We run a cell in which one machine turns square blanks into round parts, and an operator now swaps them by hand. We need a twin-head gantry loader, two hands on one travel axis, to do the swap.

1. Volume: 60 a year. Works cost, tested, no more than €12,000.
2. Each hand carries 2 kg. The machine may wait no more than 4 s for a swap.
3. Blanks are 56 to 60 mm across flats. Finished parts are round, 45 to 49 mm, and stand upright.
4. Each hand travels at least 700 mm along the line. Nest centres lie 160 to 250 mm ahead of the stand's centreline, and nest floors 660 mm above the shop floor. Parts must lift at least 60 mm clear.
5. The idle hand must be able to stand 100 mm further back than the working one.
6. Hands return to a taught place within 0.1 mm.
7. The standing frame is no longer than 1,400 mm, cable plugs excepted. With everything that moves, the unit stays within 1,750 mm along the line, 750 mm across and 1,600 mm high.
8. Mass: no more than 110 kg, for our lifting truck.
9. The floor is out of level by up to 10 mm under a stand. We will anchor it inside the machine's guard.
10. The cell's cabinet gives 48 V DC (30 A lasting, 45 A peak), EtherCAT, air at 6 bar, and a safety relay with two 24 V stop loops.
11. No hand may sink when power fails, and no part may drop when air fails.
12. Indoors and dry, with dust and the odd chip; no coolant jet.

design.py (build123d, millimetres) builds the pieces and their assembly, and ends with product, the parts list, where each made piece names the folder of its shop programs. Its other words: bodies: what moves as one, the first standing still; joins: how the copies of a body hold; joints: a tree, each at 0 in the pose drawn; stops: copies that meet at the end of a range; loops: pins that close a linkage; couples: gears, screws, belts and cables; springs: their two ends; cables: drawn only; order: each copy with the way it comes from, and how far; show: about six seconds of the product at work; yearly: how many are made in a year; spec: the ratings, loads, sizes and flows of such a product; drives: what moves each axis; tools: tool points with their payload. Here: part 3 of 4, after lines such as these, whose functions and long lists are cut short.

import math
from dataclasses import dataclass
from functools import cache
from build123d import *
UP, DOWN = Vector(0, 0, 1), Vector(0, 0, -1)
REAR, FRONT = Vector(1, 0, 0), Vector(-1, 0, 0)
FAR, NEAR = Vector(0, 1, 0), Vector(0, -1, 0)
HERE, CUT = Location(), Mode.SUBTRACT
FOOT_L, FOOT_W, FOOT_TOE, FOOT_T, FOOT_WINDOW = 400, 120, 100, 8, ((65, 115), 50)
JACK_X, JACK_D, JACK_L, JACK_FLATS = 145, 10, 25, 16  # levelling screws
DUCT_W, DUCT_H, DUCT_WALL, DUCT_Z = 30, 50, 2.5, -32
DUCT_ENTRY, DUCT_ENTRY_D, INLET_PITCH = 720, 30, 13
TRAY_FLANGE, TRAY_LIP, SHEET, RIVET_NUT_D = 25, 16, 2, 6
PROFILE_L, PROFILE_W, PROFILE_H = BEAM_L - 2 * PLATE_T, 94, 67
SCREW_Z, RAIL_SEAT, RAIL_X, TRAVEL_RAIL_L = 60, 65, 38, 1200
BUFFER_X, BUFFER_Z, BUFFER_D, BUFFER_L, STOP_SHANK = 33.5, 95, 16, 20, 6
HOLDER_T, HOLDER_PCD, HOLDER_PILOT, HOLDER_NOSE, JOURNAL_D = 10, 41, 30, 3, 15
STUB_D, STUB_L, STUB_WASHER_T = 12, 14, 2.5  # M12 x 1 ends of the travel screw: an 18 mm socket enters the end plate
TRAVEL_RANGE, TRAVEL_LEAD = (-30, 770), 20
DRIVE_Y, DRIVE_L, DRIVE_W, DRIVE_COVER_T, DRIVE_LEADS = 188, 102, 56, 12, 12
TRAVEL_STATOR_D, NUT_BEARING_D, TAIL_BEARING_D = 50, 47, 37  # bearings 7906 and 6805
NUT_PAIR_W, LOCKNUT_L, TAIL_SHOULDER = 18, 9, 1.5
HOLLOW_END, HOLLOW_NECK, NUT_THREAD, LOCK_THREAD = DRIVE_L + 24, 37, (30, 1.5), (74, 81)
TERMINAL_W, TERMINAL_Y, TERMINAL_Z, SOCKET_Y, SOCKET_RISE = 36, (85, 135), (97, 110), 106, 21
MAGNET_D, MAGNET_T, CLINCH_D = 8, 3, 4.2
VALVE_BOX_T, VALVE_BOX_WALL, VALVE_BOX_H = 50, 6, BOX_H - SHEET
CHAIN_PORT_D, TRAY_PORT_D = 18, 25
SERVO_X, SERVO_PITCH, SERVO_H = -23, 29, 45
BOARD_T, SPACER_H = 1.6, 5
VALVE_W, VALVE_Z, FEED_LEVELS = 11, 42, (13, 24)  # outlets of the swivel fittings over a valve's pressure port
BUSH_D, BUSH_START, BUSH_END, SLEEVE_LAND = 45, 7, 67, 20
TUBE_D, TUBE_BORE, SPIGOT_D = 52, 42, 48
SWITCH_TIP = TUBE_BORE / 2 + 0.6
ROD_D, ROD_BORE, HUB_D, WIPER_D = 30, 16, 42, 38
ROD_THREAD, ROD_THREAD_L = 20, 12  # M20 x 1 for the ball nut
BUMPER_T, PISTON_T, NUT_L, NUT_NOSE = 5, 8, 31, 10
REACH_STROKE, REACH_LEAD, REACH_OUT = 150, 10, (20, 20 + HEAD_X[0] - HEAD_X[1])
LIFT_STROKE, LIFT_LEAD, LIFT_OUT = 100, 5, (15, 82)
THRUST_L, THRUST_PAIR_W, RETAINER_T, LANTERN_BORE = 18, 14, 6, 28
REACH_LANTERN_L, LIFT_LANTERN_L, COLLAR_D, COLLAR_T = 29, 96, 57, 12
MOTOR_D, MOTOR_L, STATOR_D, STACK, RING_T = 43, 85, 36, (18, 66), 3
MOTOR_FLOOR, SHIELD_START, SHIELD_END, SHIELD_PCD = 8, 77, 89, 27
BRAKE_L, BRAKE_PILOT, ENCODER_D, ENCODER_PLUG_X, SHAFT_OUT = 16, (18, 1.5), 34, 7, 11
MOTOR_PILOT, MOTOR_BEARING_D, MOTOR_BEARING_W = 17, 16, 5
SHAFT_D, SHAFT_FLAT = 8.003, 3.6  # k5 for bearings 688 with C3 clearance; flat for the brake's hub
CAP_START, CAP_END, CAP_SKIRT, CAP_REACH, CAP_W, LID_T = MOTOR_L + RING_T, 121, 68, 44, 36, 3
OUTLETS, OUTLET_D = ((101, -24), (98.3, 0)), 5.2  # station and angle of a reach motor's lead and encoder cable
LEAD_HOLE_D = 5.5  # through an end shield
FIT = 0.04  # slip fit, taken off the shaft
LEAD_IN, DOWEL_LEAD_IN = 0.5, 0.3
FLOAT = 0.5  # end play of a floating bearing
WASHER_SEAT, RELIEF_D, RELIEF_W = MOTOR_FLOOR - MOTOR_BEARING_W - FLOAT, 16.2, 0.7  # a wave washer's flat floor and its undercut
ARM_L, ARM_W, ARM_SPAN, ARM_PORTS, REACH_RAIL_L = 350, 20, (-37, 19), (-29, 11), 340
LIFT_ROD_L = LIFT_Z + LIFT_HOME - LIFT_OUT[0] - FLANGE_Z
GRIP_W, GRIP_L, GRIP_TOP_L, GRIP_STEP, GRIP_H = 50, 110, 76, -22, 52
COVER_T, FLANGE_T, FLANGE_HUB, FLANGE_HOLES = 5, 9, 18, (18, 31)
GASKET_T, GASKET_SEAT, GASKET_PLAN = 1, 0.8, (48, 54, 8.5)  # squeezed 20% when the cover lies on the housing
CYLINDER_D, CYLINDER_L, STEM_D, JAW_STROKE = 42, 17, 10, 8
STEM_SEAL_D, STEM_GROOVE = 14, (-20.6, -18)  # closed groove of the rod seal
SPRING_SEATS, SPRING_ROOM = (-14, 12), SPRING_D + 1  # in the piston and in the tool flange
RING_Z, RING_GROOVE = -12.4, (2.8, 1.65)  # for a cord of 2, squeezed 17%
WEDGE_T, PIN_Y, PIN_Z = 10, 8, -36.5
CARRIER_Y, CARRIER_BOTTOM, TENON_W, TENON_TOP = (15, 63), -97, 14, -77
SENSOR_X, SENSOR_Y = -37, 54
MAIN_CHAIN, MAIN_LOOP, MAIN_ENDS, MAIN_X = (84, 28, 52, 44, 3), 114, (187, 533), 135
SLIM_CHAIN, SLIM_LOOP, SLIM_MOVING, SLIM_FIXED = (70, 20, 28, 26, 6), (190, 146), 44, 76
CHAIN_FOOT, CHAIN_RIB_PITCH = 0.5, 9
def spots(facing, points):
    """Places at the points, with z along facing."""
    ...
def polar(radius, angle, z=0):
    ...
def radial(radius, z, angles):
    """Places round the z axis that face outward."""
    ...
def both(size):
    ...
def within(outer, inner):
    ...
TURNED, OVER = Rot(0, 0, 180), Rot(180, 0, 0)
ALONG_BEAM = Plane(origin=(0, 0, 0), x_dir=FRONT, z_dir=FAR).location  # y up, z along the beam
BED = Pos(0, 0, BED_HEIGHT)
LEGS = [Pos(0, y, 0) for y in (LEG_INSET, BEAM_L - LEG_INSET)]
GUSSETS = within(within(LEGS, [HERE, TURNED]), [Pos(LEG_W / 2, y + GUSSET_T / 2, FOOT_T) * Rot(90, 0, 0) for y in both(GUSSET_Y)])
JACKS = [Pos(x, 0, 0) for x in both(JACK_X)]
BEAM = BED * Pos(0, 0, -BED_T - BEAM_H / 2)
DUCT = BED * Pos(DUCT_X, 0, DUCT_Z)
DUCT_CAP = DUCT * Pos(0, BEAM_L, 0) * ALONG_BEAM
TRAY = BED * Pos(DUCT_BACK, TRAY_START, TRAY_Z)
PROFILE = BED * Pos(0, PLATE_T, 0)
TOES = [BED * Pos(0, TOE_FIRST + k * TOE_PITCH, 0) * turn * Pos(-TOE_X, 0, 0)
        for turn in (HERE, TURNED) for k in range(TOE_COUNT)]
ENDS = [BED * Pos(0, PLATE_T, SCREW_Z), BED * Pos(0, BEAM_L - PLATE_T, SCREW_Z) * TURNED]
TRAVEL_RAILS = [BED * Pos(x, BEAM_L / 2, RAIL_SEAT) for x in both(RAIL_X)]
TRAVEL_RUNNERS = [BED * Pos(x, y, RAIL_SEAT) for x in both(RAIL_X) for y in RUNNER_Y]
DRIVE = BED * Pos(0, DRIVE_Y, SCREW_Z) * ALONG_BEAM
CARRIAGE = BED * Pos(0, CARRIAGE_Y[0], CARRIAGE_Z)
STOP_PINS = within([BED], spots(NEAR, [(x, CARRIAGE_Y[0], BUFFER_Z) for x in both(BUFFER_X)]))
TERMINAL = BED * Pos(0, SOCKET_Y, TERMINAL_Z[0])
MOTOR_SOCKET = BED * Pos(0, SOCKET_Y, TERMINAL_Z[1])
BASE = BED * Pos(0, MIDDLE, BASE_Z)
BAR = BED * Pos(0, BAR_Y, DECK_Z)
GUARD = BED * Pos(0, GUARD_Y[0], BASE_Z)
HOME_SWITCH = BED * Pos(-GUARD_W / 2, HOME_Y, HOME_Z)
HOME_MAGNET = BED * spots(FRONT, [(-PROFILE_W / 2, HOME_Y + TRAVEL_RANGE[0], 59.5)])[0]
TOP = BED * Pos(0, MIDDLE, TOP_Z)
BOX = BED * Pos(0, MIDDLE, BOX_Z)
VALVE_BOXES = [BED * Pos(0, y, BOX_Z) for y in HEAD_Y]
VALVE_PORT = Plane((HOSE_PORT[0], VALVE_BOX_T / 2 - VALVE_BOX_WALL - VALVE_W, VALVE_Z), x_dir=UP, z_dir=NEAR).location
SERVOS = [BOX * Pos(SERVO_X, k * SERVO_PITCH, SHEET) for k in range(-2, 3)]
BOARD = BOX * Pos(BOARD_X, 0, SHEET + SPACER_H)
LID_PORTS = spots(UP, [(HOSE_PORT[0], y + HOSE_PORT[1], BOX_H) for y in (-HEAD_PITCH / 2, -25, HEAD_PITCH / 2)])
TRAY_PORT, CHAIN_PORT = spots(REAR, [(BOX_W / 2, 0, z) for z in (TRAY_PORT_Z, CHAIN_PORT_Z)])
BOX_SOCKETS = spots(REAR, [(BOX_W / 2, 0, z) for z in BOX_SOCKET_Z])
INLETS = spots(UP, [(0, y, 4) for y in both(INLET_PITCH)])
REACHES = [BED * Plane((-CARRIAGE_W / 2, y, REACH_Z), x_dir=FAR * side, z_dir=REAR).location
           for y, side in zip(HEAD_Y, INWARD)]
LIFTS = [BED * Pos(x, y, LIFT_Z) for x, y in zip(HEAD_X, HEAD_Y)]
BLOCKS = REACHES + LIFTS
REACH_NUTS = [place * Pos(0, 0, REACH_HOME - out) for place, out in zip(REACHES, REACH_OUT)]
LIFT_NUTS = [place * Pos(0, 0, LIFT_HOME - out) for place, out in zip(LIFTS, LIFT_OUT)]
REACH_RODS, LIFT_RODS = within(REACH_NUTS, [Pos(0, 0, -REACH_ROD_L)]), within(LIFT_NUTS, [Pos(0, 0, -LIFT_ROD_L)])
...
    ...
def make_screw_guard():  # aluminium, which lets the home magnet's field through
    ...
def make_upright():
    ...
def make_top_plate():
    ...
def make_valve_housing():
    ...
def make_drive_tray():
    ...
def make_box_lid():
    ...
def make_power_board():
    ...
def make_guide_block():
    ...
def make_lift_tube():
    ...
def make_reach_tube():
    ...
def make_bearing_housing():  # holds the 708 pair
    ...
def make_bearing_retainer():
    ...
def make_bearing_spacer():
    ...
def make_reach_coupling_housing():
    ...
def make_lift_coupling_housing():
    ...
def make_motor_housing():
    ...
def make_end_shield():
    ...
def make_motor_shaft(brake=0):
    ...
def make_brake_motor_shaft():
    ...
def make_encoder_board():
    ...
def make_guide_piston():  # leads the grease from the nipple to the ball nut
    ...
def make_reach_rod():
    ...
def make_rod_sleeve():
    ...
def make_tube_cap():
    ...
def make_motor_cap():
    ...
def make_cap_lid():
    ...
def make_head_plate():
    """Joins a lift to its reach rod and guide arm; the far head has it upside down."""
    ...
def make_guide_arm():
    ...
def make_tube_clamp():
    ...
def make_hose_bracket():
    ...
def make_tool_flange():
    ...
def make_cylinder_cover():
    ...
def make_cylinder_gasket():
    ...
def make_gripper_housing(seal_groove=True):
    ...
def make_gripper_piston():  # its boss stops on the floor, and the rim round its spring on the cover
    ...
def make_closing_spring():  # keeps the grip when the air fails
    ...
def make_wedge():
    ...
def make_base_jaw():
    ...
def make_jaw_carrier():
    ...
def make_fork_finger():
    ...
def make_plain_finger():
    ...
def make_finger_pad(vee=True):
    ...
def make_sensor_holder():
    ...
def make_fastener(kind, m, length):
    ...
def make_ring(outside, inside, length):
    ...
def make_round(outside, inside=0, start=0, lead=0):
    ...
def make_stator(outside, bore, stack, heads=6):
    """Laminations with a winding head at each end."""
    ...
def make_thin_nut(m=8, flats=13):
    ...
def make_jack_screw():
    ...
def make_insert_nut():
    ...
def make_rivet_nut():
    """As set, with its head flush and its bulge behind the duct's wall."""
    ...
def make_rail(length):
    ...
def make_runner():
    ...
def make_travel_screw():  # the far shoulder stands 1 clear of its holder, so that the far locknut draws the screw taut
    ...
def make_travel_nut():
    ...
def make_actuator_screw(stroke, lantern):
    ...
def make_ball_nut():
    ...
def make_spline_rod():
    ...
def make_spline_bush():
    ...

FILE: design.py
def make_coupling():
    with BuildPart() as coupling:
        turned([(16, 7), (13, 13), (16, 20)], [(6, 10), (SHAFT_D, 20)], lead=0.3)
        for z in ((0, 7), (13, 20)):  # slits of the clamp hubs
            block(both(0.4), (0, 8), z, CUT)
    return coupling.part


def make_brake():  # its tapped back carries the encoder
    with BuildPart() as brake:
        turned([(BRAKE_PILOT[0] - FIT, 0), (33, 3), (32, 5), (33, BRAKE_L)], [(13, 3), (21, 5), (13, BRAKE_L)], start=-BRAKE_PILOT[1], lead=0)
        hole(BRAKE_SCREWS.spots + CAP_SPOTS, 3.4, -SHIELD_END, 0)
        tap(ENCODER_SCREWS, piece=Pos(0, 0, SHIELD_END - BRAKE_L))
        block((-17, -11), both(2.75), (0, BRAKE_L), CUT)  # way for the motor's lead
    return brake.part


def make_brake_hub():  # slides on the shaft's flat
    with BuildPart() as hub:
        turned([(12, 3.1), (20, 4.9), (12, 12)], 8 + FIT, start=1, lead=0)
        block(both(2.5), (SHAFT_FLAT + FIT / 2, 5), (1, 12))
    return hub.part


def make_read_head():
    with BuildPart() as head:
        prism("z", [tuple(polar(r, a))[:2] for r, a in ((15, 10), (24.5, 10), (24.5, 33), (24.5, 57), (24.5, 80), (15, 80), (15, 45))], 2, 3.5)
        boss([Pos(polar(18, 45))], 5, 3.5, 6.5)
        clear(READ_HEAD_SCREWS, READ_HEAD_SCREWS.grip)
    return head.part


def make_m12_socket(sleeve=0):
    with BuildPart() as socket:
        turned([(12, 0), (14.5, 3), (12, 13)], [(8, 2), (0, 13)], start=-6, lead=0.3)
        if sleeve:
            turned([(10, -6)], 8, start=-6 - sleeve, lead=0)
    return socket.part


def make_m12_plug():
    with BuildPart() as plug:
        turned([(14.5, 16), (12.5, 18), (14.5, 30), (13.5, 32), (14.5, 52), (11, 60)], [(12, 13.5), (0, 60)], start=4)
    return plug.part


def make_m23_socket():
    nose = Pos(0, 0, SOCKET_RISE) * Rot(90, 0, 0)
    with BuildPart() as socket:
        turned([(16, 0), (25, 3), (20, SOCKET_RISE)], [(11, 2), (0, SOCKET_RISE)], start=-8)
        boss([nose], 21, -11, 18)
        boss([nose], 23, 18, 28)
    return socket.part


def make_elbow():
    with BuildPart() as elbow:
        turned([(5, 0), (8, 4), (9, 14)], [(2.5, 10), (0, 14)], start=-4, lead=0.3)
        outlet = Plane((0, 0, 9), z_dir=REAR).location
        boss([outlet], 8, 3, 12)
        boss([outlet], 9.5, 12, 14)
        hole([outlet], 2.5, 0, 14)
        hole([outlet], 4, 6, 14)
    return elbow.part


def make_feed_fitting(outlets):
    """A swivel elbow for 6 mm hose on a valve's pressure port; a second outlet passes the air on."""
    ways = [radial(0, z, [angle])[0] for z, angle in zip(FEED_LEVELS[:outlets], (0, -90))]
    last = FEED_LEVELS[outlets - 1]
    with BuildPart() as fitting:
        turned([(5, 0), (8, 6), (11, last + 6)], start=-4, lead=0.3)
        boss(ways, 10, 0, 18)
        hole(ways, 6, 7, 18)
        hole(ways, 2.5, 0, 7)
        hole([HERE], 3, -4, last + 2)
    return fitting.part


def make_part_sensor():  # its lens looks down between the fingers
    face = CARRIER_Y[0]
    with BuildPart() as sensor:
        block(both(8), (face - 8, face), (-76, -57))
        chamfer(sensor.edges(), 0.6)
        boss([Pos(0, face - 4, -76)], 5, -1, 0)
        clear(SENSOR_SCREWS, 8)
    return sensor.part


def make_hose_clip():
    with BuildPart() as clip:
        block((-5, 10), both(5), (0, CLIP_SCREWS.grip))
        eye = spots(FAR, [(11, 0, 7.5)])
        boss(eye, 14, -5, 5)
        hole(eye, 11, -5, 5)
        clear(CLIP_SCREWS, CLIP_SCREWS.grip)
    return clip.part


def make_grommet(d, wall, bore):
    return make_round([(d + 3, -wall), (d, 0), (d + 3, 1.5)], bore, start=-wall - 1.5)


def make_case(x, y, z, screws, thick):
    """A switch or sensor in a plain case, with its screw holes."""
    with BuildPart() as case:
        block(x, y, z)
        chamfer(case.edges(), 0.6)
        clear(screws, thick)
    return case.part


def make_valve():
    back = VALVE_BOX_T / 2 - VALVE_BOX_WALL
    with BuildPart() as valve:
        block((-40, 0), (back - VALVE_SCREWS.grip, back), (32, 52))
        block((0, 14), (back - 10, back), (34, 58))  # the two solenoids
        hole([VALVE_PORT], 5, -6, 0)  # M5 pressure port
        clear(VALVE_SCREWS, VALVE_SCREWS.grip)
    return valve.part


def make_servo_drive():
    with BuildPart() as drive:
        block(both(29), both(12), (0, 3))
        block(both(20), (-12, 6), (3, SERVO_H))
        for x in range(-18, 19, 6):  # fins
            block((x - 1, x + 1), (6, 12), (3, SERVO_H))
        for x in (-13, 0, 13):  # plugs: motor, feedback and bus, supply
            block((x - 5, x + 5), (-8, 2), (SERVO_H, SERVO_H + 5))
        clear(SERVO_SCREWS, SERVO_SCREWS.grip)
    return drive.part


def chain_point(size, upper, run, across=0, outward=0):
    """The point so far along a chain from its moving end."""
    radius, sag = size[0], size[4]
    angle = min(max((run - upper) / radius, 0), math.pi)
    straight = min(run - upper, 0) - max(run - upper - math.pi * radius, 0)
    rise = sag * max(1 - (max(run, 0) / upper) ** 2, 0)
    return Vector(straight + (radius + outward) * math.sin(angle), across, rise + (radius + outward) * math.cos(angle))


def make_chain(size, runs, screws):
    """An energy chain as it lies: side plates with their pivots, ribbed crossbars, and a foot under each end link."""
    radius, height, width, pitch, sag = size
    length, side = sum(runs) + math.pi * radius, width / 2
    count = round(length / pitch)
    pins = [chain_point(size, runs[0], k * length / count) for k in range(count + 1)]
    links = [(Location(((a.X + b.X) / 2, (a.Z + b.Z) / 2, 0), (0, 0, math.degrees(math.atan2(b.Z - a.Z, b.X - a.X)))), (b - a).length)
             for a, b in zip(pins, pins[1:])]
    with BuildPart() as chain:
        for first, inset in ((0, 0), (1, 0.8)):  # outer and inner side plates
            with BuildSketch(Plane.XZ.offset(side - 1.5), Plane.XZ.offset(1.5 - side)):
                for place, span in links[first::2]:
                    with Locations(place):
                        SlotCenterToCenter(span, height - inset)
            extrude(amount=1.5 - inset, both=True)
        with BuildSketch(Plane.XZ.offset(1.5 - side)):
            with Locations(*within([place for place, _ in links[1:-1]], [Pos(0, v) for v in both(height / 2 - 1.5)])):
                Rectangle(0.54 * pitch, 1.6)
            with Locations(*[(5 - run, z - height / 2 - CHAIN_FOOT + screws.grip / 2) for run, z in zip(runs, (radius + sag, -radius))]):
                Rectangle(18, screws.grip)
        extrude(amount=width - 3)
        ribs = int((width - 6) // CHAIN_RIB_PITCH)
        with BuildSketch(*[Plane.XZ.offset((k - (ribs - 1) / 2) * CHAIN_RIB_PITCH) for k in range(ribs)]):
            with Locations(*within([place for place, _ in links[1:-1]], [Pos(0, height / 2 - 0.7)])):
                Rectangle(0.44 * pitch, 1.2)
        extrude(amount=CHAIN_RIB_PITCH / 3, both=True)
        with BuildSketch(Plane.XZ.offset(side), Plane.XZ.offset(-side)):
            with Locations(*[(pin.X, pin.Z) for pin in pins[1:-1]]):
                Circle(height / 6)
        extrude(amount=0.5, both=True, mode=CUT)
        clear(screws, screws.grip)
    return chain.part


# ---------------------------------------------------------------- assembly
def each(piece, places, *heights):
    """Copies at the places, or at heights along their z."""
    return [place * Pos(0, 0, z) * piece for place in places for z in heights or (0,)]


def fitted(screws, units):
    height = screws.grip - screws.length if screws.kind in PINS else screws.grip
    return each(make_fastener(screws.kind, screws.m, screws.length), within(units, screws.spots), height)


if __name__ == "__main__":
    plugged = within(LIFT_MOTORS, CAP_SOCKETS) + within(VALVE_BOXES, BOX_SOCKETS[:1])
    greased = within(BLOCKS, [NIPPLE]) + [ENDS[0] * ALONG_BEAM * Pos(0, 0, PROFILE_L + STUB_L)]
    assembly = Compound(children=[
        *each(make_foot_plate(), LEGS),  # Foot plate
        *each(make_leg(), LEGS, FOOT_T),  # Leg
        *each(make_gusset(), GUSSETS),  # Gusset
        BEAM * make_beam(),  # Beam
        BED * make_bed_plate(),  # Bed plate
        DUCT * make_cable_duct(),  # Cable duct
        DUCT_CAP * make_duct_cap(),  # Duct cap
        TRAY * make_chain_tray(),  # Chain tray
        PROFILE * make_travel_profile(),  # Travel profile
        *each(make_toe_clamp(), TOES),  # Toe clamp
        *each(make_end_plate(), ENDS),  # End plate
        *each(make_screw_holder(), within(ENDS, [ALONG_BEAM])),  # Screw holder
        DRIVE * make_drive_housing(),  # Drive housing
        DRIVE * make_drive_cover(),  # Drive cover
        DRIVE * Pos(0, 0, DRIVE_L) * make_drive_retainer(),  # Drive retainer
        DRIVE * make_hollow_shaft(),  # Hollow shaft
        DRIVE * Pos(0, 0, DRIVE_L - NUT_PAIR_W - LOCKNUT_L) * make_shaft_locknut(),  # Shaft locknut
        CARRIAGE * make_carriage_plate(),  # Carriage plate
        *each(make_stop_pin(), STOP_PINS),  # Stop pin
        TERMINAL * make_socket_mount(),  # Socket mount
        BASE * make_base_plate(),  # Base plate
        BAR * make_chain_bar(),  # Chain bar
        GUARD * make_screw_guard(),  # Screw guard
        *each(make_upright(), REACHES),  # Upright
        TOP * make_top_plate(),  # Top plate
        *each(make_valve_housing(), VALVE_BOXES),  # Valve housing
        BOX * make_drive_tray(),  # Drive tray
        BOX * make_box_lid(),  # Box lid
        BOARD * make_power_board(),  # Power board
        *each(make_guide_block(), BLOCKS),  # Guide block
        *each(make_reach_tube(), REACHES),  # Reach tube
        *each(make_lift_tube(), LIFTS),  # Lift tube
        *each(make_bearing_housing(), THRUSTS),  # Bearing housing
        *each(make_bearing_retainer(), THRUSTS, -THRUST_L - RETAINER_T),  # Bearing retainer
        *each(make_bearing_spacer(), THRUSTS, THRUST_PAIR_W - THRUST_L),  # Bearing spacer
        *each(make_reach_coupling_housing(), THRUSTS[:2]),  # Reach coupling housing
        *each(make_lift_coupling_housing(), THRUSTS[2:]),  # Lift coupling housing
        *each(make_motor_housing(), MOTORS),  # Motor housing
        *each(make_end_shield(), MOTORS),  # End shield
        *each(make_motor_shaft(), REACH_MOTORS),  # Motor shaft
        *each(make_brake_motor_shaft(), LIFT_MOTORS),  # Brake motor shaft
        *each(make_encoder_board(), ENCODERS, SPACER_H),  # Encoder board
        *each(make_guide_piston(), REACH_NUTS + LIFT_NUTS),  # Guide piston
        *each(make_reach_rod(), REACH_RODS),  # Reach rod
        *each(make_rod_sleeve(), REACHES, BUSH_START),  # Rod sleeve
        *each(make_tube_cap(), REACH_MOTORS),  # Tube cap
        *each(make_motor_cap(), LIFT_MOTORS),  # Motor cap
        *each(make_cap_lid(), LIFT_MOTORS, CAP_END),  # Cap lid
        *each(make_head_plate(), HEAD_PLATES),  # Head plate
        *each(make_guide_arm(), ARMS),  # Guide arm
        *each(make_tube_clamp(), CLAMPS),  # Tube clamp
        *each(make_hose_bracket(), BRACKETS),  # Hose bracket
        *each(make_tool_flange(), GRIPPERS),  # Tool flange
        *each(make_cylinder_cover(), GRIPPERS),  # Cylinder cover
        *each(make_cylinder_gasket(), GRIPPERS, -GASKET_SEAT, COVER_T + GASKET_SEAT - GASKET_T),  # Cylinder gasket
        *each(make_gripper_housing(), GRIPPERS),  # Gripper housing
        *each(make_gripper_piston(), GRIPPERS),  # Gripper piston
        *each(make_closing_spring(), GRIPPERS, SPRING_SEATS[0]),  # Closing spring
        *each(make_wedge(), GRIPPERS),  # Wedge
        *each(make_base_jaw(), JAWS),  # Base jaw
        *each(make_jaw_carrier(), JAWS),  # Jaw carrier
        *each(make_fork_finger(), JAWS[:2]),  # Fork finger
        *each(make_plain_finger(), JAWS[2:]),  # Plain finger
        *each(make_finger_pad(), PADS),  # Finger pad
        *each(make_sensor_holder(), GRIPPERS),  # Sensor holder
        *each(make_rail(TRAVEL_RAIL_L), TRAVEL_RAILS),  # Travel rail
        *each(make_runner(), TRAVEL_RUNNERS),  # Travel runner

        *each(make_rail(REACH_RAIL_L), within(ARMS, [ARM_RAIL])),  # Reach rail
        *each(make_runner(), within(REACHES, SLIDE_RUNNERS)),  # Reach runner
        ENDS[0] * ALONG_BEAM * make_travel_screw(),  # Travel ball screw
        DRIVE * Pos(0, 0, HOLLOW_END) * make_travel_nut(),  # Travel ball nut
        *each(make_ring(24, 13, STUB_WASHER_T), within(ENDS, [ALONG_BEAM * OVER]), HOLDER_NOSE),  # Screw washer
        *each(make_thin_nut(STUB_D, 18), within(ENDS, [ALONG_BEAM * OVER]), HOLDER_NOSE + STUB_WASHER_T),  # Screw locknut
        *each(make_ring(37.5, 30, 9), [DRIVE], DRIVE_L - NUT_PAIR_W, DRIVE_L - NUT_PAIR_W / 2),  # Nut bearing inner ring
        *each(make_ring(NUT_BEARING_D, 37.9, 9), [DRIVE], DRIVE_L - NUT_PAIR_W, DRIVE_L - NUT_PAIR_W / 2),  # Nut bearing outer ring
        *each(make_ring(28.8, 25, 7), [DRIVE], TAIL_SHOULDER - 7),  # Tail bearing inner ring
        *each(make_ring(TAIL_BEARING_D, 29.2, 7), [DRIVE], TAIL_SHOULDER - 7),  # Tail bearing outer ring
        DRIVE * make_round([(47, 24), (TRAVEL_STATOR_D - FIT, DRIVE_L - 26)], [(39, 24), (37, 70), (42, DRIVE_L - 26)], 18),  # Travel stator
        *each(make_ring(36, 27 + FIT, 46), [DRIVE], 24),  # Travel rotor
        DRIVE * make_round([(39, 9), (31, 14)], 27 + FIT, 7),  # Encoder ring
        DRIVE * make_read_head(),  # Encoder read head
        *each(make_round([(BUFFER_D, BUFFER_L)], [(5, 6), (0, BUFFER_L)], lead=LEAD_IN), within(ENDS, within(BUFFER_SCREWS.spots, [OVER]))),  # Buffer
        MOTOR_SOCKET * make_m23_socket(),  # Motor socket
        MOTOR_SOCKET * Pos(0, 0, SOCKET_RISE) * Rot(90, 0, 0) * make_round(
            [(26, 38), (22, 41), (25, 62), (23, 64), (25, 84), (19, 90)], [(23, 28.5), (0, 90)], 19, LEAD_IN),  # Motor plug
        HOME_SWITCH * make_case((-8, 0), both(21), (-6, 5), HOME_SCREWS, 8),  # Travel home switch
        *each(make_round([(CLINCH_D, 0), (6.3, 1.5)], 3, -0.9), within([HOME_SWITCH], within(HOME_SCREWS.spots, [OVER])), SHEET),  # Clinch nut
        *each(make_ring(MAGNET_D, 0, MAGNET_T), [HOME_MAGNET], -MAGNET_T),  # Home magnet
        *each(make_ring(MAGNET_D, 0, MAGNET_T), within(JAWS, [JAW_MAGNET]), -MAGNET_T),  # Jaw magnet
        *each(make_actuator_screw(REACH_STROKE, REACH_LANTERN_L), THRUSTS[:2]),  # Reach ball screw
        *each(make_actuator_screw(LIFT_STROKE, LIFT_LANTERN_L), THRUSTS[2:]),  # Lift ball screw
        *each(make_ball_nut(), REACH_NUTS),  # Reach ball nut
        *each(make_ball_nut(), LIFT_NUTS),  # Lift ball nut
        *each(make_spline_rod(), LIFT_RODS),  # Spline rod
        *each(make_spline_bush(), LIFTS, BUSH_START),  # Spline bush
        *each(make_ring(WIPER_D + 0.15, ROD_D - 0.1, 4), BLOCKS),  # Wiper
        *each(make_ring(41, ROD_D + 1, BUMPER_T), REACH_NUTS + LIFT_NUTS, -BUMPER_T),  # Rod bumper
        *each(make_ring(27, 16, BUMPER_T), THRUSTS, -THRUST_L - RETAINER_T - BUMPER_T),  # Nut bumper
        *each(make_ring(12.5, 8, 7), THRUSTS, -THRUST_L, 7 - THRUST_L),  # Thrust bearing inner ring
        *each(make_ring(22, 12.9, 7), THRUSTS, -THRUST_L, 7 - THRUST_L),  # Thrust bearing outer ring
        *each(make_thin_nut(), THRUSTS, 2),  # Thrust nut
        *each(make_coupling(), MOTORS, -22),  # Coupling
        *each(make_ring(10.6, 8, MOTOR_BEARING_W), MOTORS, MOTOR_FLOOR - MOTOR_BEARING_W, SHIELD_START),  # Motor bearing inner ring
        *each(make_ring(MOTOR_BEARING_D, 11, MOTOR_BEARING_W), MOTORS, MOTOR_FLOOR - MOTOR_BEARING_W, SHIELD_START),  # Motor bearing outer ring
        *each(make_ring(15.6, 12.2, FLOAT), MOTORS, WASHER_SEAT),  # Wave washer
        *each(make_ring(LEAD_HOLE_D + 0.2, 3.5, SHIELD_END - SHIELD_START), within(MOTORS, [LEAD_WAY]), SHIELD_START),  # Lead grommet
        *each(make_stator(STATOR_D, 20, STACK), MOTORS),  # Stator
        *each(make_ring(19, 10 + FIT, STACK[1] - STACK[0]), MOTORS, STACK[0]),  # Rotor
        *each(make_ring(6, 0, 2.5), ENCODERS),  # Encoder magnet
        *each(make_ring(6, 3.2, SPACER_H), within(ENCODERS, ENCODER_SPOTS), -SHIELD_END),  # Encoder spacer
        *each(make_brake(), LIFT_MOTORS, SHIELD_END),  # Brake
        *each(make_brake_hub(), LIFT_MOTORS, SHIELD_END),  # Brake hub
        *each(make_round([(6, 0), (8, 2)], [(2, 0.5), (4, 2)], -4.5, 0.3), greased),  # Grease nipple
        *each(make_round([(4, 0), (5, 1.5)], [(1.5, 0.5), (3, 1.5)], -3.5, 0.3), within(GRIPPERS, [GRIP_NIPPLE])),  # Gripper nipple
        *each(make_round([(8, 14), (5, 16)]), ROD_SWITCHES),  # Home switch
        *each(make_thin_nut(), ROD_SWITCHES, TUBE_D / 2 - SWITCH_TIP),  # Switch locknut
        *each(make_m12_socket(), plugged),  # Socket
        *each(make_m12_socket(sleeve=10), within([DUCT_CAP], INLETS)),  # Supply socket
        *each(make_round([(12, 0), (15, 9), (11, 12)], 7, -6, LEAD_IN), within(VALVE_BOXES, BOX_SOCKETS[1:])),  # Cable gland
        *each(make_m12_plug(), plugged),  # Plug
        *each(make_round([(5, 0), (9, 14)], [(2.5, 4), (6, 14)], -4, 0.3), [DUCT_CAP * Pos(4, 0, 4), DUCT_CAP * Pos(4, 0, -11) * OVER]),  # Air inlet
        *each(make_elbow(), ELBOWS),  # Air elbow
        *each(make_valve(), VALVE_BOXES),  # Valve
        VALVE_BOXES[0] * VALVE_PORT * make_feed_fitting(2),  # Air tee
        VALVE_BOXES[1] * VALVE_PORT * make_feed_fitting(1),  # Valve elbow
        *each(make_servo_drive(), SERVOS),  # Servo drive
        *each(make_ring(6, 3.2, SPACER_H), within([BOARD], BOARD_SCREWS.spots), SHEET),  # Board spacer
        *each(make_grommet(9, SHEET, 6), within([BOX], LID_PORTS)),  # Lid grommet
        *each(make_round([(OUTLET_D + 0.3, 0), (7, 2), (5, 8)], 3, -8), within(REACH_MOTORS, CAP_OUTLETS[:1])),  # Lead bush
        *each(make_round([(OUTLET_D + 0.3, 0), (8, 2), (6, 8)], 4, -8), within(REACH_MOTORS, CAP_OUTLETS[1:])),  # Cable bush
        *each(make_round([(CHAIN_PORT_D + 0.3, 0), (21, 1.5)], 16, -VALVE_BOX_WALL), within(VALVE_BOXES, [CHAIN_PORT])),  # Port grommet
        BOX * TRAY_PORT * make_grommet(TRAY_PORT_D, SHEET, 20),  # Tray grommet
        DUCT * spots(REAR, [(DUCT_W / 2, DUCT_ENTRY, 0)])[0] * make_grommet(DUCT_ENTRY_D, DUCT_WALL, 27),  # Duct grommet
        *each(Torus(CYLINDER_D / 2 - 1, 1), GRIPPERS, RING_Z),  # Piston O-ring
        *each(make_ring(STEM_SEAL_D + 0.5, STEM_D - 0.5, 2.2), GRIPPERS, -CYLINDER_L - 3),  # Stem seal
        *each(make_case(both(14), (GRIP_TOP_L / 2, GRIP_TOP_L / 2 + 5), (-20, -4), SWITCH_SCREWS, 5), JAWS),  # Jaw switch
        *each(make_case((SENSOR_X - 11, SENSOR_X), (SENSOR_Y - 8, SENSOR_Y + 8), (-88, -66), AMPLIFIER_SCREWS, 11), GRIPPERS),  # Sensor amplifier
        *each(make_part_sensor(), GRIPPERS),  # Part sensor
        *each(make_hose_clip(), CLIPS),  # Hose clip
        MAIN_BEND * make_chain(MAIN_CHAIN, MAIN_RUNS, MAIN_CHAIN_SCREWS),  # Main chain
        SLIM_BENDS[0] * make_chain(SLIM_CHAIN, SLIM_RUNS[0], SLIM_CHAIN_SCREWS[0]),  # Near chain
        SLIM_BENDS[1] * make_chain(SLIM_CHAIN, SLIM_RUNS[1], SLIM_CHAIN_SCREWS[1]),  # Far chain
        *each(make_insert_nut(), within([MAIN_BEND], within(MAIN_CHAIN_SCREWS.spots[2:], [OVER])), SHEET),  # Main chain nut
        *each(make_rivet_nut(), within([TRAY], TRAY_SCREWS.spots)),  # Rivet nut
        *each(make_jack_screw(), within(LEGS, JACKS), JACK_L),  # Jack screw
        *each(make_thin_nut(JACK_D, JACK_FLATS), within(LEGS, JACKS), FOOT_T),  # Jack locknut
        *fitted(BED_DOWELS, [BED]),  # Bed dowel
        *fitted(DUCT_SCREWS, [BEAM]),  # Duct screw
        *fitted(DUCT_CAP_SCREWS, [DUCT_CAP]),  # Duct cap screw
        *fitted(TRAY_SCREWS, [TRAY]),  # Tray screw
        *fitted(TOE_SCREWS, TOES),  # Toe screw
        *fitted(END_SCREWS, ENDS),  # End plate screw
        *fitted(END_DOWELS, ENDS),  # End plate dowel
        *fitted(HOLDER_SCREWS, ENDS),  # Holder screw
        *fitted(JOURNAL_SCREWS, ENDS),  # Journal set screw
        *fitted(BUFFER_SCREWS, ENDS),  # Buffer screw
        *fitted(TRAVEL_RAIL_SCREWS, TRAVEL_RAILS),  # Travel rail screw
        *fitted(RUNNER_SCREWS, TRAVEL_RUNNERS),  # Carriage screw
        *fitted(DRIVE_COVER_SCREWS, [DRIVE]),  # Drive cover screw
        *fitted(DRIVE_RETAINER_SCREWS, [DRIVE]),  # Drive retainer screw
        *fitted(TRAVEL_NUT_SCREWS, [DRIVE]),  # Travel nut screw
        *fitted(DRIVE_SCREWS, [DRIVE]),  # Drive screw
        *fitted(DRIVE_DOWELS, [DRIVE]),  # Drive dowel
        *fitted(READ_HEAD_SCREWS, [DRIVE]),  # Read head screw
        *fitted(TERMINAL_SCREWS, [TERMINAL]),  # Terminal screw
        *fitted(BASE_SCREWS, [BASE]),  # Base screw
        *fitted(BASE_DOWELS, [BASE]),  # Base dowel
        *fitted(BAR_SCREWS, [BAR]),  # Bar screw
        *fitted(GUARD_SCREWS, [GUARD]),  # Guard screw
        *fitted(HOME_SCREWS, [HOME_SWITCH]),  # Home switch screw
        *fitted(UPRIGHT_SCREWS, [BASE]),  # Upright screw
        *fitted(UPRIGHT_DOWELS, [BASE]),  # Upright dowel
        *fitted(TOP_SCREWS, [TOP]),  # Top plate screw
        *fitted(SLIDE_SCREWS, REACHES),  # Slide screw
        *fitted(REACH_RAIL_SCREWS, ARMS),  # Reach rail screw
        *fitted(ARM_SCREWS, HEAD_PLATES),  # Arm screw
        *fitted(ARM_DOWELS, HEAD_PLATES),  # Arm dowel
        *fitted(VALVE_BOX_SCREWS, VALVE_BOXES),  # Valve housing screw
        *fitted(VALVE_SCREWS, VALVE_BOXES),  # Valve screw
        *fitted(SERVO_SCREWS, SERVOS),  # Servo screw
        *fitted(BOARD_SCREWS, [BOARD]),  # Board screw
        *fitted(LID_SCREWS, VALVE_BOXES),  # Box lid screw
        *fitted(MOUNT_SCREWS, BLOCKS),  # Block screw
        *fitted(BUSH_SCREWS, BLOCKS),  # Bush set screw
        *fitted(TUBE_PINS, BLOCKS),  # Tube pin
        *fitted(THRUST_SCREWS, THRUSTS),  # Thrust screw
        *fitted(TUBE_SCREWS, THRUSTS),  # Tube screw
        *fitted(MOTOR_SCREWS, MOTORS),  # Motor screw
        *fitted(SHIELD_SCREWS, MOTORS),  # Shield screw
        *fitted(ENCODER_SCREWS, MOTOR_BACKS),  # Encoder screw
        *fitted(BRAKE_SCREWS, LIFT_MOTORS),  # Brake screw
        *fitted(TUBE_CAP_SCREWS, REACH_MOTORS),  # Tube cap screw
        *fitted(CAP_SCREWS, LIFT_MOTORS),  # Motor cap screw
        *fitted(CAP_PLUGS, LIFT_MOTORS),  # Cap plug
        *fitted(ROD_SCREWS, LIFT_RODS),  # Rod screw
        *fitted(ROD_KEYS, LIFT_RODS),  # Rod key
        *fitted(ROD_PINS, REACH_RODS),  # Rod pin
        *fitted(CLAMP_PINS, CLAMPS),  # Clamp pin
        *fitted(PINCH_SCREWS, CLAMPS),  # Pinch screw
        *[screw for head in (0, 1) for screw in fitted(BRACKET_SCREWS[head], [HEAD_PLATES[head]])],  # Bracket screw
        *fitted(CLIP_SCREWS, CLIPS),  # Hose clip screw
        *fitted(FLANGE_SCREWS, GRIPPERS),  # Flange screw
        *fitted(FLANGE_DOWELS, GRIPPERS),  # Flange dowel
        *fitted(AIR_PLUGS, GRIPPERS),  # Air plug
        *fitted(WEDGE_SCREWS, GRIPPERS),  # Wedge screw
        *fitted(JAW_PINS, JAWS),  # Jaw pin
        *fitted(SWITCH_SCREWS, JAWS),  # Jaw switch screw
        *fitted(CARRIER_SCREWS, JAWS),  # Carrier screw
        *fitted(CARRIER_DOWELS, JAWS),  # Carrier dowel
        *fitted(FINGER_SCREWS, JAWS),  # Finger screw
        *fitted(PAD_SCREWS, PADS),  # Pad screw
        *fitted(HOLDER_BLOCK_SCREWS, GRIPPERS),  # Sensor holder screw
        *fitted(AMPLIFIER_SCREWS, GRIPPERS),  # Amplifier screw
        *fitted(SENSOR_SCREWS, GRIPPERS),  # Part sensor screw
        *fitted(MAIN_CHAIN_SCREWS, [MAIN_BEND]),  # Main chain screw
        *[screw for head in (0, 1) for screw in fitted(SLIM_CHAIN_SCREWS[head], [SLIM_BENDS[head]])],  # Slim chain screw
    ])


# ---------------------------------------------------------------- pieces
ALU, STEEL = "aluminium 6061-T6", "mild steel S235"
CREAM, RED, BLACK = "#e6e2c8 paint", "#a5141c anodised aluminium", "#161614 anodised aluminium"


def made(material, finish, *names):
    return {name: {"folder": name.lower().replace(" ", "_"), "material": material, "finish": finish} for name in names}


def bought(title, material, grams, *threads, finish=None):
    return {"bought": title, "material": material, "grams": grams, "finish": finish or material, "threads": list(threads)}


def thread(male, d, pitch, start, end, place=HERE):
    ends = [list((place * Pos(0, 0, z)).position) for z in (start, end)]
    return {"male": male, "d": d, "pitch": pitch, "from": ends[0], "to": ends[1]}


FASTENERS = [item for value in list(globals().values()) for item in (value if isinstance(value, list) else [value]) if isinstance(item, Screws)]
RUNNER_THREADS = [thread(False, 4, 0.7, 0, -6.5, spot) for spot in RUNNER_SPOTS]
TRAVEL_GUIDE, REACH_GUIDE = (f"linear guide EGH15CA, rail {length} with two blocks" for length in (TRAVEL_RAIL_L, REACH_RAIL_L))
BIG_MOTOR, SMALL_MOTOR = "frameless servo motor 50 x 58, 48 V 400 W, 1.27 Nm", "frameless servo motor 36 x 60, 48 V 100 W, 0.32 Nm"
PIECES = {
    **made(STEEL, CREAM, "Foot plate", "Gusset", "Leg", "Beam", "Bed plate"),
    **made(STEEL, "blackened steel", "Toe clamp"),
    **made("steel DC01", "#161614 paint", "Chain tray"),
    **made("aluminium 5052-H32", BLACK, "Screw guard"),
    **made("steel C45", "zinc steel", "Screw holder"),
    **made("steel C45", "steel", "Hollow shaft", "Shaft locknut"),
    **made("alloy steel 42CrMo4", "blackened steel", "Wedge", "Base jaw"),  # the wedge is hardened; the jaws run greased, at 30 HRC as sold
    **made("stainless steel 303", "stainless steel", "Stop pin", "Bearing spacer", "Motor shaft", "Brake motor shaft", "Gripper piston"),
    **made("stainless steel 304", "stainless steel", "Hose bracket", "Finger pad"),
    **made("aluminium 6063-T6", "aluminium", "Cable duct", "Travel profile", "Guide arm"),
    **made("aluminium 5052-H32", RED, "Drive tray", "Box lid"),
    **made(ALU, RED, "Guide block", "Reach tube", "Lift tube"),
    **made(ALU, "aluminium", "Duct cap", "Socket mount", "Bearing housing", "Bearing retainer", "Reach coupling housing", "End shield", "Reach rod"),
    **made(ALU, BLACK, "End plate", "Drive housing", "Drive cover", "Drive retainer", "Carriage plate", "Base plate", "Chain bar",
           "Upright", "Top plate", "Valve housing", "Lift coupling housing", "Motor housing", "Tube cap", "Motor cap", "Cap lid",
           "Head plate", "Tube clamp", "Tool flange", "Jaw carrier", "Sensor holder"),
    **made(ALU, "#8f8358 anodised aluminium", "Gripper housing", "Cylinder cover"),
    **made("aluminium 7075-T6", "#24221a anodised aluminium", "Fork finger", "Plain finger"),
    **made("phosphor bronze", "bronze", "Guide piston"),
    **made("acetal (POM)", "white plastic", "Rod sleeve"),
    **made("rubber NBR", "black rubber", "Cylinder gasket"),
    **made("FR4", "green plastic", "Power board", "Encoder board"),
    **made("spring steel", "steel", "Closing spring"),
    **{s.name: {"bought": f"{s.kind} {'' if s.kind == DOWEL else 'M'}{s.m}x{s.length}",
                "finish": "blackened steel" if s.kind == SET or s is SHIELD_SCREWS else "zinc steel"} for s in FASTENERS},
    "Jaw pin": bought("hardened dowel pin ISO 8734 A 5 x 18, 60 HRC", "bearing steel 100Cr6", 2.7, finish="steel"),
    **{s.name: bought(f"hardened dowel pin with extraction thread, DIN 7979 {s.m} x {s.length}", "bearing steel 100Cr6", grams, finish="steel")
       for s, grams in ((TUBE_PINS, 2.2), (CLAMP_PINS, 0.9))},
    "Jack screw": {"bought": f"ISO4017 M{JACK_D}x{JACK_L}"},
    "Jack locknut": {"bought": f"ISO4035 M{JACK_D}"},
    "Travel rail": bought(TRAVEL_GUIDE, "steel", 1500, finish="blackened steel"),
    "Travel runner": bought(TRAVEL_GUIDE, "steel", 150, *RUNNER_THREADS),
    "Reach rail": bought(REACH_GUIDE, "steel", 425),
    "Reach runner": bought(REACH_GUIDE, "steel", 150, *RUNNER_THREADS),
    # Screws and splines come with their ends machined to order.
    "Travel ball screw": bought("ball screw 20 x 20 with nut", "steel", 2900, thread(True, STUB_D, 1, -1, -STUB_L),
                                thread(True, STUB_D, 1, PROFILE_L + 1, PROFILE_L + STUB_L), thread(False, 6, 1, 0, -7, Pos(0, 0, PROFILE_L + STUB_L))),
    "Travel ball nut": bought("ball screw 20 x 20 with nut", "steel", 330),
    **{f"{axis} ball screw": bought(f"ball screw 12 x {lead} with nut", "steel", grams, thread(True, 8, 1, 0, 7))
       for axis, lead, grams in (("Reach", REACH_LEAD, 190), ("Lift", LIFT_LEAD, 160))},
    **{f"{axis} ball nut": bought(f"ball screw 12 x {lead} with nut", "steel", 120, thread(True, ROD_THREAD, 1, 2, -NUT_NOSE))
       for axis, lead in (("Reach", REACH_LEAD), ("Lift", LIFT_LEAD))},
    "Spline rod": bought("ball spline 30, hollow shaft with bush 45 x 60", "steel", 720,
                         thread(False, ROD_THREAD, 1, LIFT_ROD_L, LIFT_ROD_L - ROD_THREAD_L),
                         *[thread(False, 4, 0.7, 0, -7, spot) for spot in ROD_SCREWS.spots], finish="chrome"),
    "Spline bush": bought("ball spline 30, hollow shaft with bush 45 x 60", "steel", 340),
    "Screw locknut": {"bought": f"ISO4035 M{STUB_D}x1"},
    "Screw washer": {"bought": f"ISO7089 M{STUB_D}"},
    "Thrust nut": {"bought": "ISO4035 M8x1"},
    "Switch locknut": {"bought": "ISO4035 M8x1"},
    "Main chain nut": {"bought": "ISO10511 M4"},
    "Clinch nut": {"bought": "CLINCH M3"},
    "Rivet nut": bought("blind rivet nut M4, small countersunk head", "steel", 1.5, thread(False, 4, 0.7, -4, -9), finish="zinc steel") | {"set": True},
    "Wave washer": bought("wave washer for a 16 mm bearing seat, 1.3 high when free", "spring steel", 0.1),
    "Nut bearing inner ring": bought("angular contact ball bearing 7906, 30 x 47 x 9, sealed and greased for life", "steel", 20),
    "Nut bearing outer ring": bought("angular contact ball bearing 7906, 30 x 47 x 9, sealed and greased for life", "steel", 30),
    "Thrust bearing inner ring": bought("angular contact ball bearing 708, 8 x 22 x 7", "steel", 4),
    "Thrust bearing outer ring": bought("angular contact ball bearing 708, 8 x 22 x 7", "steel", 8),
    **{f"{name} bearing {part} ring": {"bought": f"BEARING {size}"} for name, size in (("Tail", 6805), ("Motor", 688)) for part in ("inner", "outer")},
    "Travel stator": bought(BIG_MOTOR, "copper", 340),
    "Travel rotor": bought(BIG_MOTOR, "steel", 150),
    "Stator": bought(SMALL_MOTOR, "copper", 250),
    "Rotor": bought(SMALL_MOTOR, "steel", 72),
    "Encoder ring": bought("absolute magnetic ring encoder 39, 5 V", "steel", 17),
    "Encoder read head": bought("absolute magnetic ring encoder 39, 5 V", "FR4", 2, finish="green plastic"),
    "Brake": bought("spring-applied brake 33 x 16, 24 V 5 W, 0.14 Nm", "steel", 70,
                    *[thread(False, 3, 0.5, 0, -7, Pos(0, 0, BRAKE_L - SHIELD_END) * spot) for spot in ENCODER_SPOTS]),
    "Brake hub": bought("spring-applied brake 33 x 16, 24 V 5 W, 0.14 Nm", "steel", 8),
    "Coupling": bought("bellows coupling 16 x 20 with clamp hubs, bores 6 and 8", "aluminium", 9),
    "Encoder magnet": {"bought": "MAGNET 6x2.5"},
    **{f"{name} magnet": {"bought": f"MAGNET {MAGNET_D}x{MAGNET_T}"} for name in ("Home", "Jaw")},
    "Encoder spacer": bought("brass spacer sleeve 6 x 3.2 x 5", "brass", 0.9),
    "Board spacer": bought("spacer sleeve 6 x 3.2 x 5", "PA6", 0.1, finish="white plastic"),
    "Buffer": bought(f"urethane buffer {BUFFER_D} x {BUFFER_L} with steel insert M5 and bonded steel striking plate", "TPU", 10,
                     thread(False, 5, 0.8, 0, 6), finish="#d8d4bc plastic"),
    "Rod bumper": bought("urethane bumper ring 41 x 31 x 5", "TPU", 3, finish="#c8a030 plastic"),
    "Nut bumper": bought("urethane bumper ring 27 x 16 x 5", "TPU", 2, finish="#c8a030 plastic"),
    "Wiper": bought("metal-cased rod wiper 30 x 38 x 4, NBR", "rubber NBR", 3, finish="black rubber"),
    "Stem seal": bought("pneumatic rod seal 10 x 14 x 2.4, NBR", "rubber NBR", 0.3, finish="black rubber"),
    "Piston O-ring": {"bought": "ORING 38x2"},
    "Grease nipple": bought("grease nipple DIN 3405 M6", "steel", 2, thread(True, 6, 1, 0, -4.5)),
    "Gripper nipple": bought("funnel grease nipple M4", "steel", 0.5, thread(True, 4, 0.7, 0, -3.5)),
    "Home switch": bought("inductive proximity sensor M8 x 1, 2 mm on all metals, 24 V", "stainless steel", 5, thread(True, 8, 1, 0, 14)),
    "Travel home switch": bought("magnetic field sensor 42 x 11 x 8, 24 V", "aluminium", 9),
    "Jaw switch": bought("teachable magnetic field sensor 28 x 16 x 5, 24 V", "PA6", 5, finish="black plastic"),
    "Part sensor": bought("diffuse optical sensor head 19 x 16 x 8, background suppression, 10 to 120 mm", "PA6", 4, finish="black plastic"),
    "Sensor amplifier": bought("amplifier for an optical sensor head 22 x 16 x 11, 24 V", "PA6", 8, finish="black plastic"),
    "Motor socket": bought("angled hybrid motor socket M23, 30 A", "zinc", 70, thread(True, 16, 1.5, 0, -8),
                           thread(True, 23, 1, 18, 28, Pos(0, 0, SOCKET_RISE) * Rot(90, 0, 0)), finish="chrome"),
    "Motor plug": bought("hybrid motor plug M23, 30 A", "zinc", 120, thread(False, 23, 1, 19, 28.5), finish="chrome"),
    "Socket": bought("keyed panel socket M12, 63 V 16 A a pin", "brass", 12, thread(True, 12, 1, 0, -6), thread(True, 12, 1, 3, 13), finish="chrome"),
    "Supply socket": bought("keyed panel socket M12 with cable sleeve, 63 V 16 A a pin", "brass", 12, thread(True, 12, 1, 0, -6), finish="chrome"),
    "Cable gland": bought("short cable gland M12 x 1", "brass", 10, thread(True, 12, 1, 0, -6), finish="chrome"),

    "Plug": bought("keyed cable plug M12, 63 V 16 A a pin", "zinc", 35, thread(False, 12, 1, 4, 13.5), finish="chrome"),
    "Air inlet": bought("push-in fitting M5 for 6 mm hose", "brass", 4, thread(True, 5, 0.8, 0, -4), finish="chrome"),
    "Air elbow": bought("swivel push-in elbow M5 for 4 mm hose", "brass", 6, thread(True, 5, 0.8, 0, -4), finish="chrome"),
    "Air tee": bought("twin swivel push-in elbow (branch tee) M5 for two 6 mm hoses", "brass", 20, thread(True, 5, 0.8, 0, -4), finish="chrome"),
    "Valve elbow": bought("swivel push-in elbow M5 for 6 mm hose", "brass", 12, thread(True, 5, 0.8, 0, -4), finish="chrome"),
    "Valve": bought("5/2 double-solenoid (bistable) valve, 24 V 1 W, push-in work ports", "aluminium", 50, thread(False, 5, 0.8, 0, -6, VALVE_PORT)),
    "Servo drive": bought("servo drive 48 V, 10 A rated 30 A peak, EtherCAT, RS-422 encoder port, two-channel STO", "aluminium", 110),
    "Lid grommet": bought("rubber grommet 9 x 6", "rubber", 0.4, finish="black rubber"),
    "Cable bush": bought("rubber grommet sleeve 5.5 x 4 x 16", "rubber", 0.3, finish="black rubber"),
    "Lead bush": bought("rubber grommet sleeve 5.5 x 3 x 16", "rubber", 0.3, finish="black rubber"),
    "Lead grommet": bought("silicone grommet sleeve 5.7 x 3.5 x 12", "silicone", 0.2, finish="black rubber"),
    "Port grommet": bought("rubber grommet sleeve 18.3 x 16 x 7.5", "rubber", 0.7, finish="black rubber"),
    "Tray grommet": bought("rubber grommet 25 x 20", "rubber", 1, finish="black rubber"),
    "Duct grommet": bought("rubber grommet 30 x 27", "rubber", 2, finish="black rubber"),
    "Hose clip": bought("P-clip 11", "PA6", 1, finish="grey plastic"),
    "Main chain": bought("energy chain 28 x 52, R84, 17 links, end brackets with strain relief", "PA6", 330, finish="#141412 plastic"),
    "Near chain": bought("energy chain 20 x 28, R70, 25 links, end brackets with strain relief, near head", "PA6", 150, finish="#141412 plastic"),
    "Far chain": bought("energy chain 20 x 28, R70, 25 links, end brackets with strain relief, far head", "PA6", 150, finish="#141412 plastic"),
}
PIECES["Hollow shaft"]["threads"] = [thread(True, *NUT_THREAD, *LOCK_THREAD)]
PIECES["Shaft locknut"]["threads"] = [thread(False, *NUT_THREAD, 0, LOCKNUT_L)]


# ---------------------------------------------------------------- bodies, joints and drives
def of(unit, *items):
    """The copies in one unit (from 0): an item is a name, (name, copies in a unit), or a set of screws."""
    counted = [(item.name, len(item.spots)) if isinstance(item, Screws) else (item, 1) if isinstance(item, str) else item for item in items]
    return [f"{name}-{unit * count + k + 1}" for name, count in counted for k in range(count)]


def every(units, *items):
    return [copy for unit in units for copy in of(unit, *items)]


def one(unit, name):
    return of(unit, name)[0]


def rings(name, unit):
    return of(unit, f"{name} bearing inner ring", f"{name} bearing outer ring")


def pair(unit):
    return (2 * unit, 2 * unit + 1)


def point(place, *offset):
    return [round(v, 3) for v in (place * Pos(*offset or (0, 0, 0))).position]


HEADS, CHAINS = (0, 1), ("Near chain-1", "Far chain-1")
FINGERS = ("Fork finger-1", "Fork finger-2", "Plain finger-1", "Plain finger-2")
RIVET_NUTS = of(0, ("Rivet nut", len(TRAY_SCREWS.spots)))
JAW_PADS = ((0, 1), (2, 3), (4,), (5,))
AXES = ("reach 1", "reach 2", "lift 1", "lift 2")
SHAFTS = every(HEADS, "Motor shaft") + every(HEADS, "Brake motor shaft")
BALL_SCREWS, BALL_NUTS, TUBES, LANTERNS = (every(HEADS, f"Reach {name}") + every(HEADS, f"Lift {name}")
                                           for name in ("ball screw", "ball nut", "tube", "coupling housing"))


def actuator_case(k):
    return [TUBES[k], LANTERNS[k], *of(
        k, "Guide block", "Wiper", "Grease nipple", "Home switch", "Switch locknut", "Bearing housing", "Bearing retainer", "Nut bumper",
        "Motor housing", "Wave washer", "End shield", "Lead grommet", "Stator", "Encoder board", ("Encoder spacer", 2),
        ("Thrust bearing outer ring", 2), ("Motor bearing outer ring", 2),
        MOUNT_SCREWS, BUSH_SCREWS, TUBE_PINS, THRUST_SCREWS, TUBE_SCREWS, MOTOR_SCREWS, SHIELD_SCREWS, ENCODER_SCREWS)]


def actuator_rotor(k):
    return [SHAFTS[k], BALL_SCREWS[k], *of(k, "Rotor", "Encoder magnet", "Coupling", "Thrust nut", "Bearing spacer",
                                           ("Thrust bearing inner ring", 2), ("Motor bearing inner ring", 2))]


def actuator_rod(k):
    return [BALL_NUTS[k], *of(k, "Guide piston", "Rod bumper")]


BODIES = {
    "frame": ["Beam-1"],
    "carriage": [
        *of(0, "Carriage plate", "Drive housing", "Drive cover", "Drive retainer", "Travel stator", "Encoder read head", "Tail bearing outer ring",
            ("Nut bearing outer ring", 2), ("Travel runner", 4), ("Stop pin", 2), "Socket mount", "Motor socket", "Motor plug", "Base plate",
            "Chain bar", "Screw guard", ("Clinch nut", 2), "Travel home switch", "Top plate", "Drive tray", "Box lid", "Power board", ("Board spacer", 6),
            ("Lid grommet", 3), "Tray grommet", "Air tee", "Valve elbow", ("Main chain screw", 2),
            DRIVE_COVER_SCREWS, DRIVE_RETAINER_SCREWS, DRIVE_SCREWS, DRIVE_DOWELS,
            READ_HEAD_SCREWS, TERMINAL_SCREWS, BASE_SCREWS, BASE_DOWELS, BAR_SCREWS, GUARD_SCREWS, HOME_SCREWS, UPRIGHT_SCREWS,
            UPRIGHT_DOWELS, TOP_SCREWS, BOARD_SCREWS),
        *every(range(4), RUNNER_SCREWS), *every(range(5), "Servo drive", SERVO_SCREWS), *every((4, 5), "Socket", "Plug"),
        *every(HEADS, "Upright", ("Reach runner", 2), "Rod sleeve", "Tube cap", "Lead bush", "Cable bush", "Valve housing", "Valve", "Cable gland",
               "Port grommet", SLIDE_SCREWS, TUBE_CAP_SCREWS, VALVE_BOX_SCREWS, VALVE_SCREWS, LID_SCREWS),
        *actuator_case(0), *actuator_case(1), *every((1, 3), ("Slim chain screw", 2))],
    "travel rotor": of(0, "Hollow shaft", "Travel rotor", "Travel ball nut", "Shaft locknut", "Encoder ring", "Tail bearing inner ring",
                       ("Nut bearing inner ring", 2), TRAVEL_NUT_SCREWS),
}
for h in HEADS:
    BODIES |= {
        f"head {h + 1}": [CHAINS[h], *actuator_rod(h), *actuator_case(h + 2), *of(2 * h, ("Slim chain screw", 2)), *of(
            h, "Head plate", "Reach rod", "Guide arm", "Reach rail", "Spline bush", "Brake", "Motor cap", "Cap lid", ("Socket", 2),
            ("Plug", 2), "Tube clamp", "Hose bracket", "Hose clip", REACH_RAIL_SCREWS, ARM_SCREWS, BRAKE_SCREWS, CAP_SCREWS,
            CAP_PLUGS, PINCH_SCREWS, BRACKET_SCREWS[h], CLIP_SCREWS, ARM_DOWELS, ROD_PINS, CLAMP_PINS)],
        f"hand {h + 1}": [*actuator_rod(h + 2), *every(pair(h), "Jaw switch", "Air elbow", SWITCH_SCREWS), *of(
            h, "Spline rod", "Tool flange", "Cylinder cover", ("Cylinder gasket", 2), "Closing spring", "Gripper housing", "Stem seal",
            "Gripper nipple", FLANGE_SCREWS, FLANGE_DOWELS, AIR_PLUGS, ROD_SCREWS, ROD_KEYS)],
        f"reach {h + 1} rotor": actuator_rotor(h),
        f"lift {h + 1} rotor": actuator_rotor(h + 2) + of(h, "Brake hub"),
        f"piston {h + 1}": of(h, "Gripper piston", "Piston O-ring", "Wedge", WEDGE_SCREWS),
    }
    for j in pair(h):
        BODIES[f"jaw {j + 1}"] = [*of(j, "Base jaw", "Jaw magnet", "Jaw carrier", JAW_PINS, CARRIER_SCREWS, CARRIER_DOWELS, FINGER_SCREWS),
                                  FINGERS[j], *every(JAW_PADS[j], "Finger pad", PAD_SCREWS)]
    BODIES[f"jaw {2 * h + 1}"] += of(h, "Sensor holder", "Sensor amplifier", "Part sensor", HOLDER_BLOCK_SCREWS, AMPLIFIER_SCREWS, SENSOR_SCREWS)


def joint(name, kind, on, moves, place, axis, **more):
    return {"name": name, "type": kind, "on": on, "moves": moves, "at": point(place), "axis": list(axis), **more}


def thrust(torque, lead):
    """Force of a ball screw in N, at 90% efficiency."""
    return round(torque * 2000 * math.pi / lead * 0.9)


JOINTS = [joint("travel", "slide", "frame", "carriage", MAIN_BEND * Pos(-MAIN_RUNS[1], 0, -MAIN_CHAIN[0]), FAR, range=TRAVEL_RANGE, flexes="Main chain-1"),
          joint("travel rotor", "hinge", "carriage", "travel rotor", DRIVE * Pos(0, 0, DRIVE_L - 9), FAR)]
COUPLES = [{"follows": "travel rotor", "drive": "travel", "ratio": 360 / TRAVEL_LEAD,
            "between": ["Travel ball nut-1", "Travel ball screw-1"], "unit": True}]
DRIVES = [{"joint": "travel", "by": ["Travel stator-1", "Travel rotor-1"],
           "rated": thrust(1.27, TRAVEL_LEAD), "peak": thrust(3.5, TRAVEL_LEAD), "speed": 500}]
STOPS = [{"joint": "travel", "at": TRAVEL_RANGE[0], "between": ["Stop pin-1", "Buffer-1"]},
         {"joint": "travel", "at": TRAVEL_RANGE[1], "between": ["Carriage plate-1", "Buffer-3"]}]
LOOPS, SPRINGS = [], []
for k, axis in enumerate(AXES):
    h, lifts = k % 2, k > 1
    on, moves, way = (f"head {h + 1}", f"hand {h + 1}", UP) if lifts else ("carriage", f"head {h + 1}", REAR)
    out, stroke, lead = (LIFT_OUT[h], LIFT_STROKE, LIFT_LEAD) if lifts else (REACH_OUT[h], REACH_STROKE, REACH_LEAD)
    anchor = BLOCKS[k] if lifts else SLIM_BENDS[h] * Pos(-SLIM_RUNS[h][1], 0, -SLIM_CHAIN[0])
    JOINTS += [joint(axis, "slide", on, moves, anchor, way, range=[out - stroke, out], **({} if lifts else {"flexes": CHAINS[h]})),
               joint(f"{axis} rotor", "hinge", on, f"{axis} rotor", THRUSTS[k], way)]
    COUPLES.append({"follows": f"{axis} rotor", "drive": axis, "ratio": -360 / lead, "between": [BALL_SCREWS[k], BALL_NUTS[k]], "unit": True})
    DRIVES.append({"joint": axis, "by": of(k, "Stator", "Rotor"), "rated": thrust(0.32, lead), "peak": thrust(0.9, lead),
                   "speed": 250 if lifts else 400, "brake": lifts})
    STOPS += [{"joint": axis, "at": out, "between": [BALL_NUTS[k], one(k, "Nut bumper")]},
              {"joint": axis, "at": out - stroke, "between": [one(k, "Rod bumper"), one(h, "Spline bush" if lifts else "Rod sleeve")]}]
for h in HEADS:
    JOINTS.append(joint(f"grip {h + 1}", "slide", f"hand {h + 1}", f"piston {h + 1}", GRIPPERS[h], UP, range=[0, JAW_STROKE]))
    # 6 bar on the piston: 780 N to open, 830 N to shut; with the spring 240 N reach each finger, and 134 N or more stay when the air fails.
    # The pads open from 51 to 67 (near) and 39 to 55 (far), for parts of 53 to 66 and 41 to 54; an upright round one in the V from 44.
    SPRINGS.append({"copy": one(h, "Closing spring"), "from": [f"piston {h + 1}", point(GRIPPERS[h], 0, 0, SPRING_SEATS[0])],
                    "to": [f"hand {h + 1}", point(GRIPPERS[h], 0, 0, SPRING_SEATS[1])]})
    DRIVES.append({"joint": f"grip {h + 1}", "by": of(h, "Gripper housing", "Gripper piston"), "rated": 780, "peak": 830, "speed": 55})
    STOPS += [{"joint": f"grip {h + 1}", "at": at, "between": of(h, "Gripper piston", end)}
              for at, end in ((0, "Gripper housing"), (JAW_STROKE, "Cylinder cover"))]
    for j, side in zip(pair(h), (1, -1)):
        pin = JAWS[j] * Pos(0, PIN_Y, PIN_Z)
        JOINTS.append(joint(f"jaw {j + 1}", "slide", f"hand {h + 1}", f"jaw {j + 1}", pin, FAR * side, range=[0, JAW_STROKE]))
        LOOPS.append({"between": [f"piston {h + 1}", f"jaw {j + 1}"], "type": "slot", "at": point(pin), "axis": [1, 0, 0], "along": [0, side, -1]})


def joined(how, copies, *others):
    return [[copy, other, how] for copy in copies for other in others]
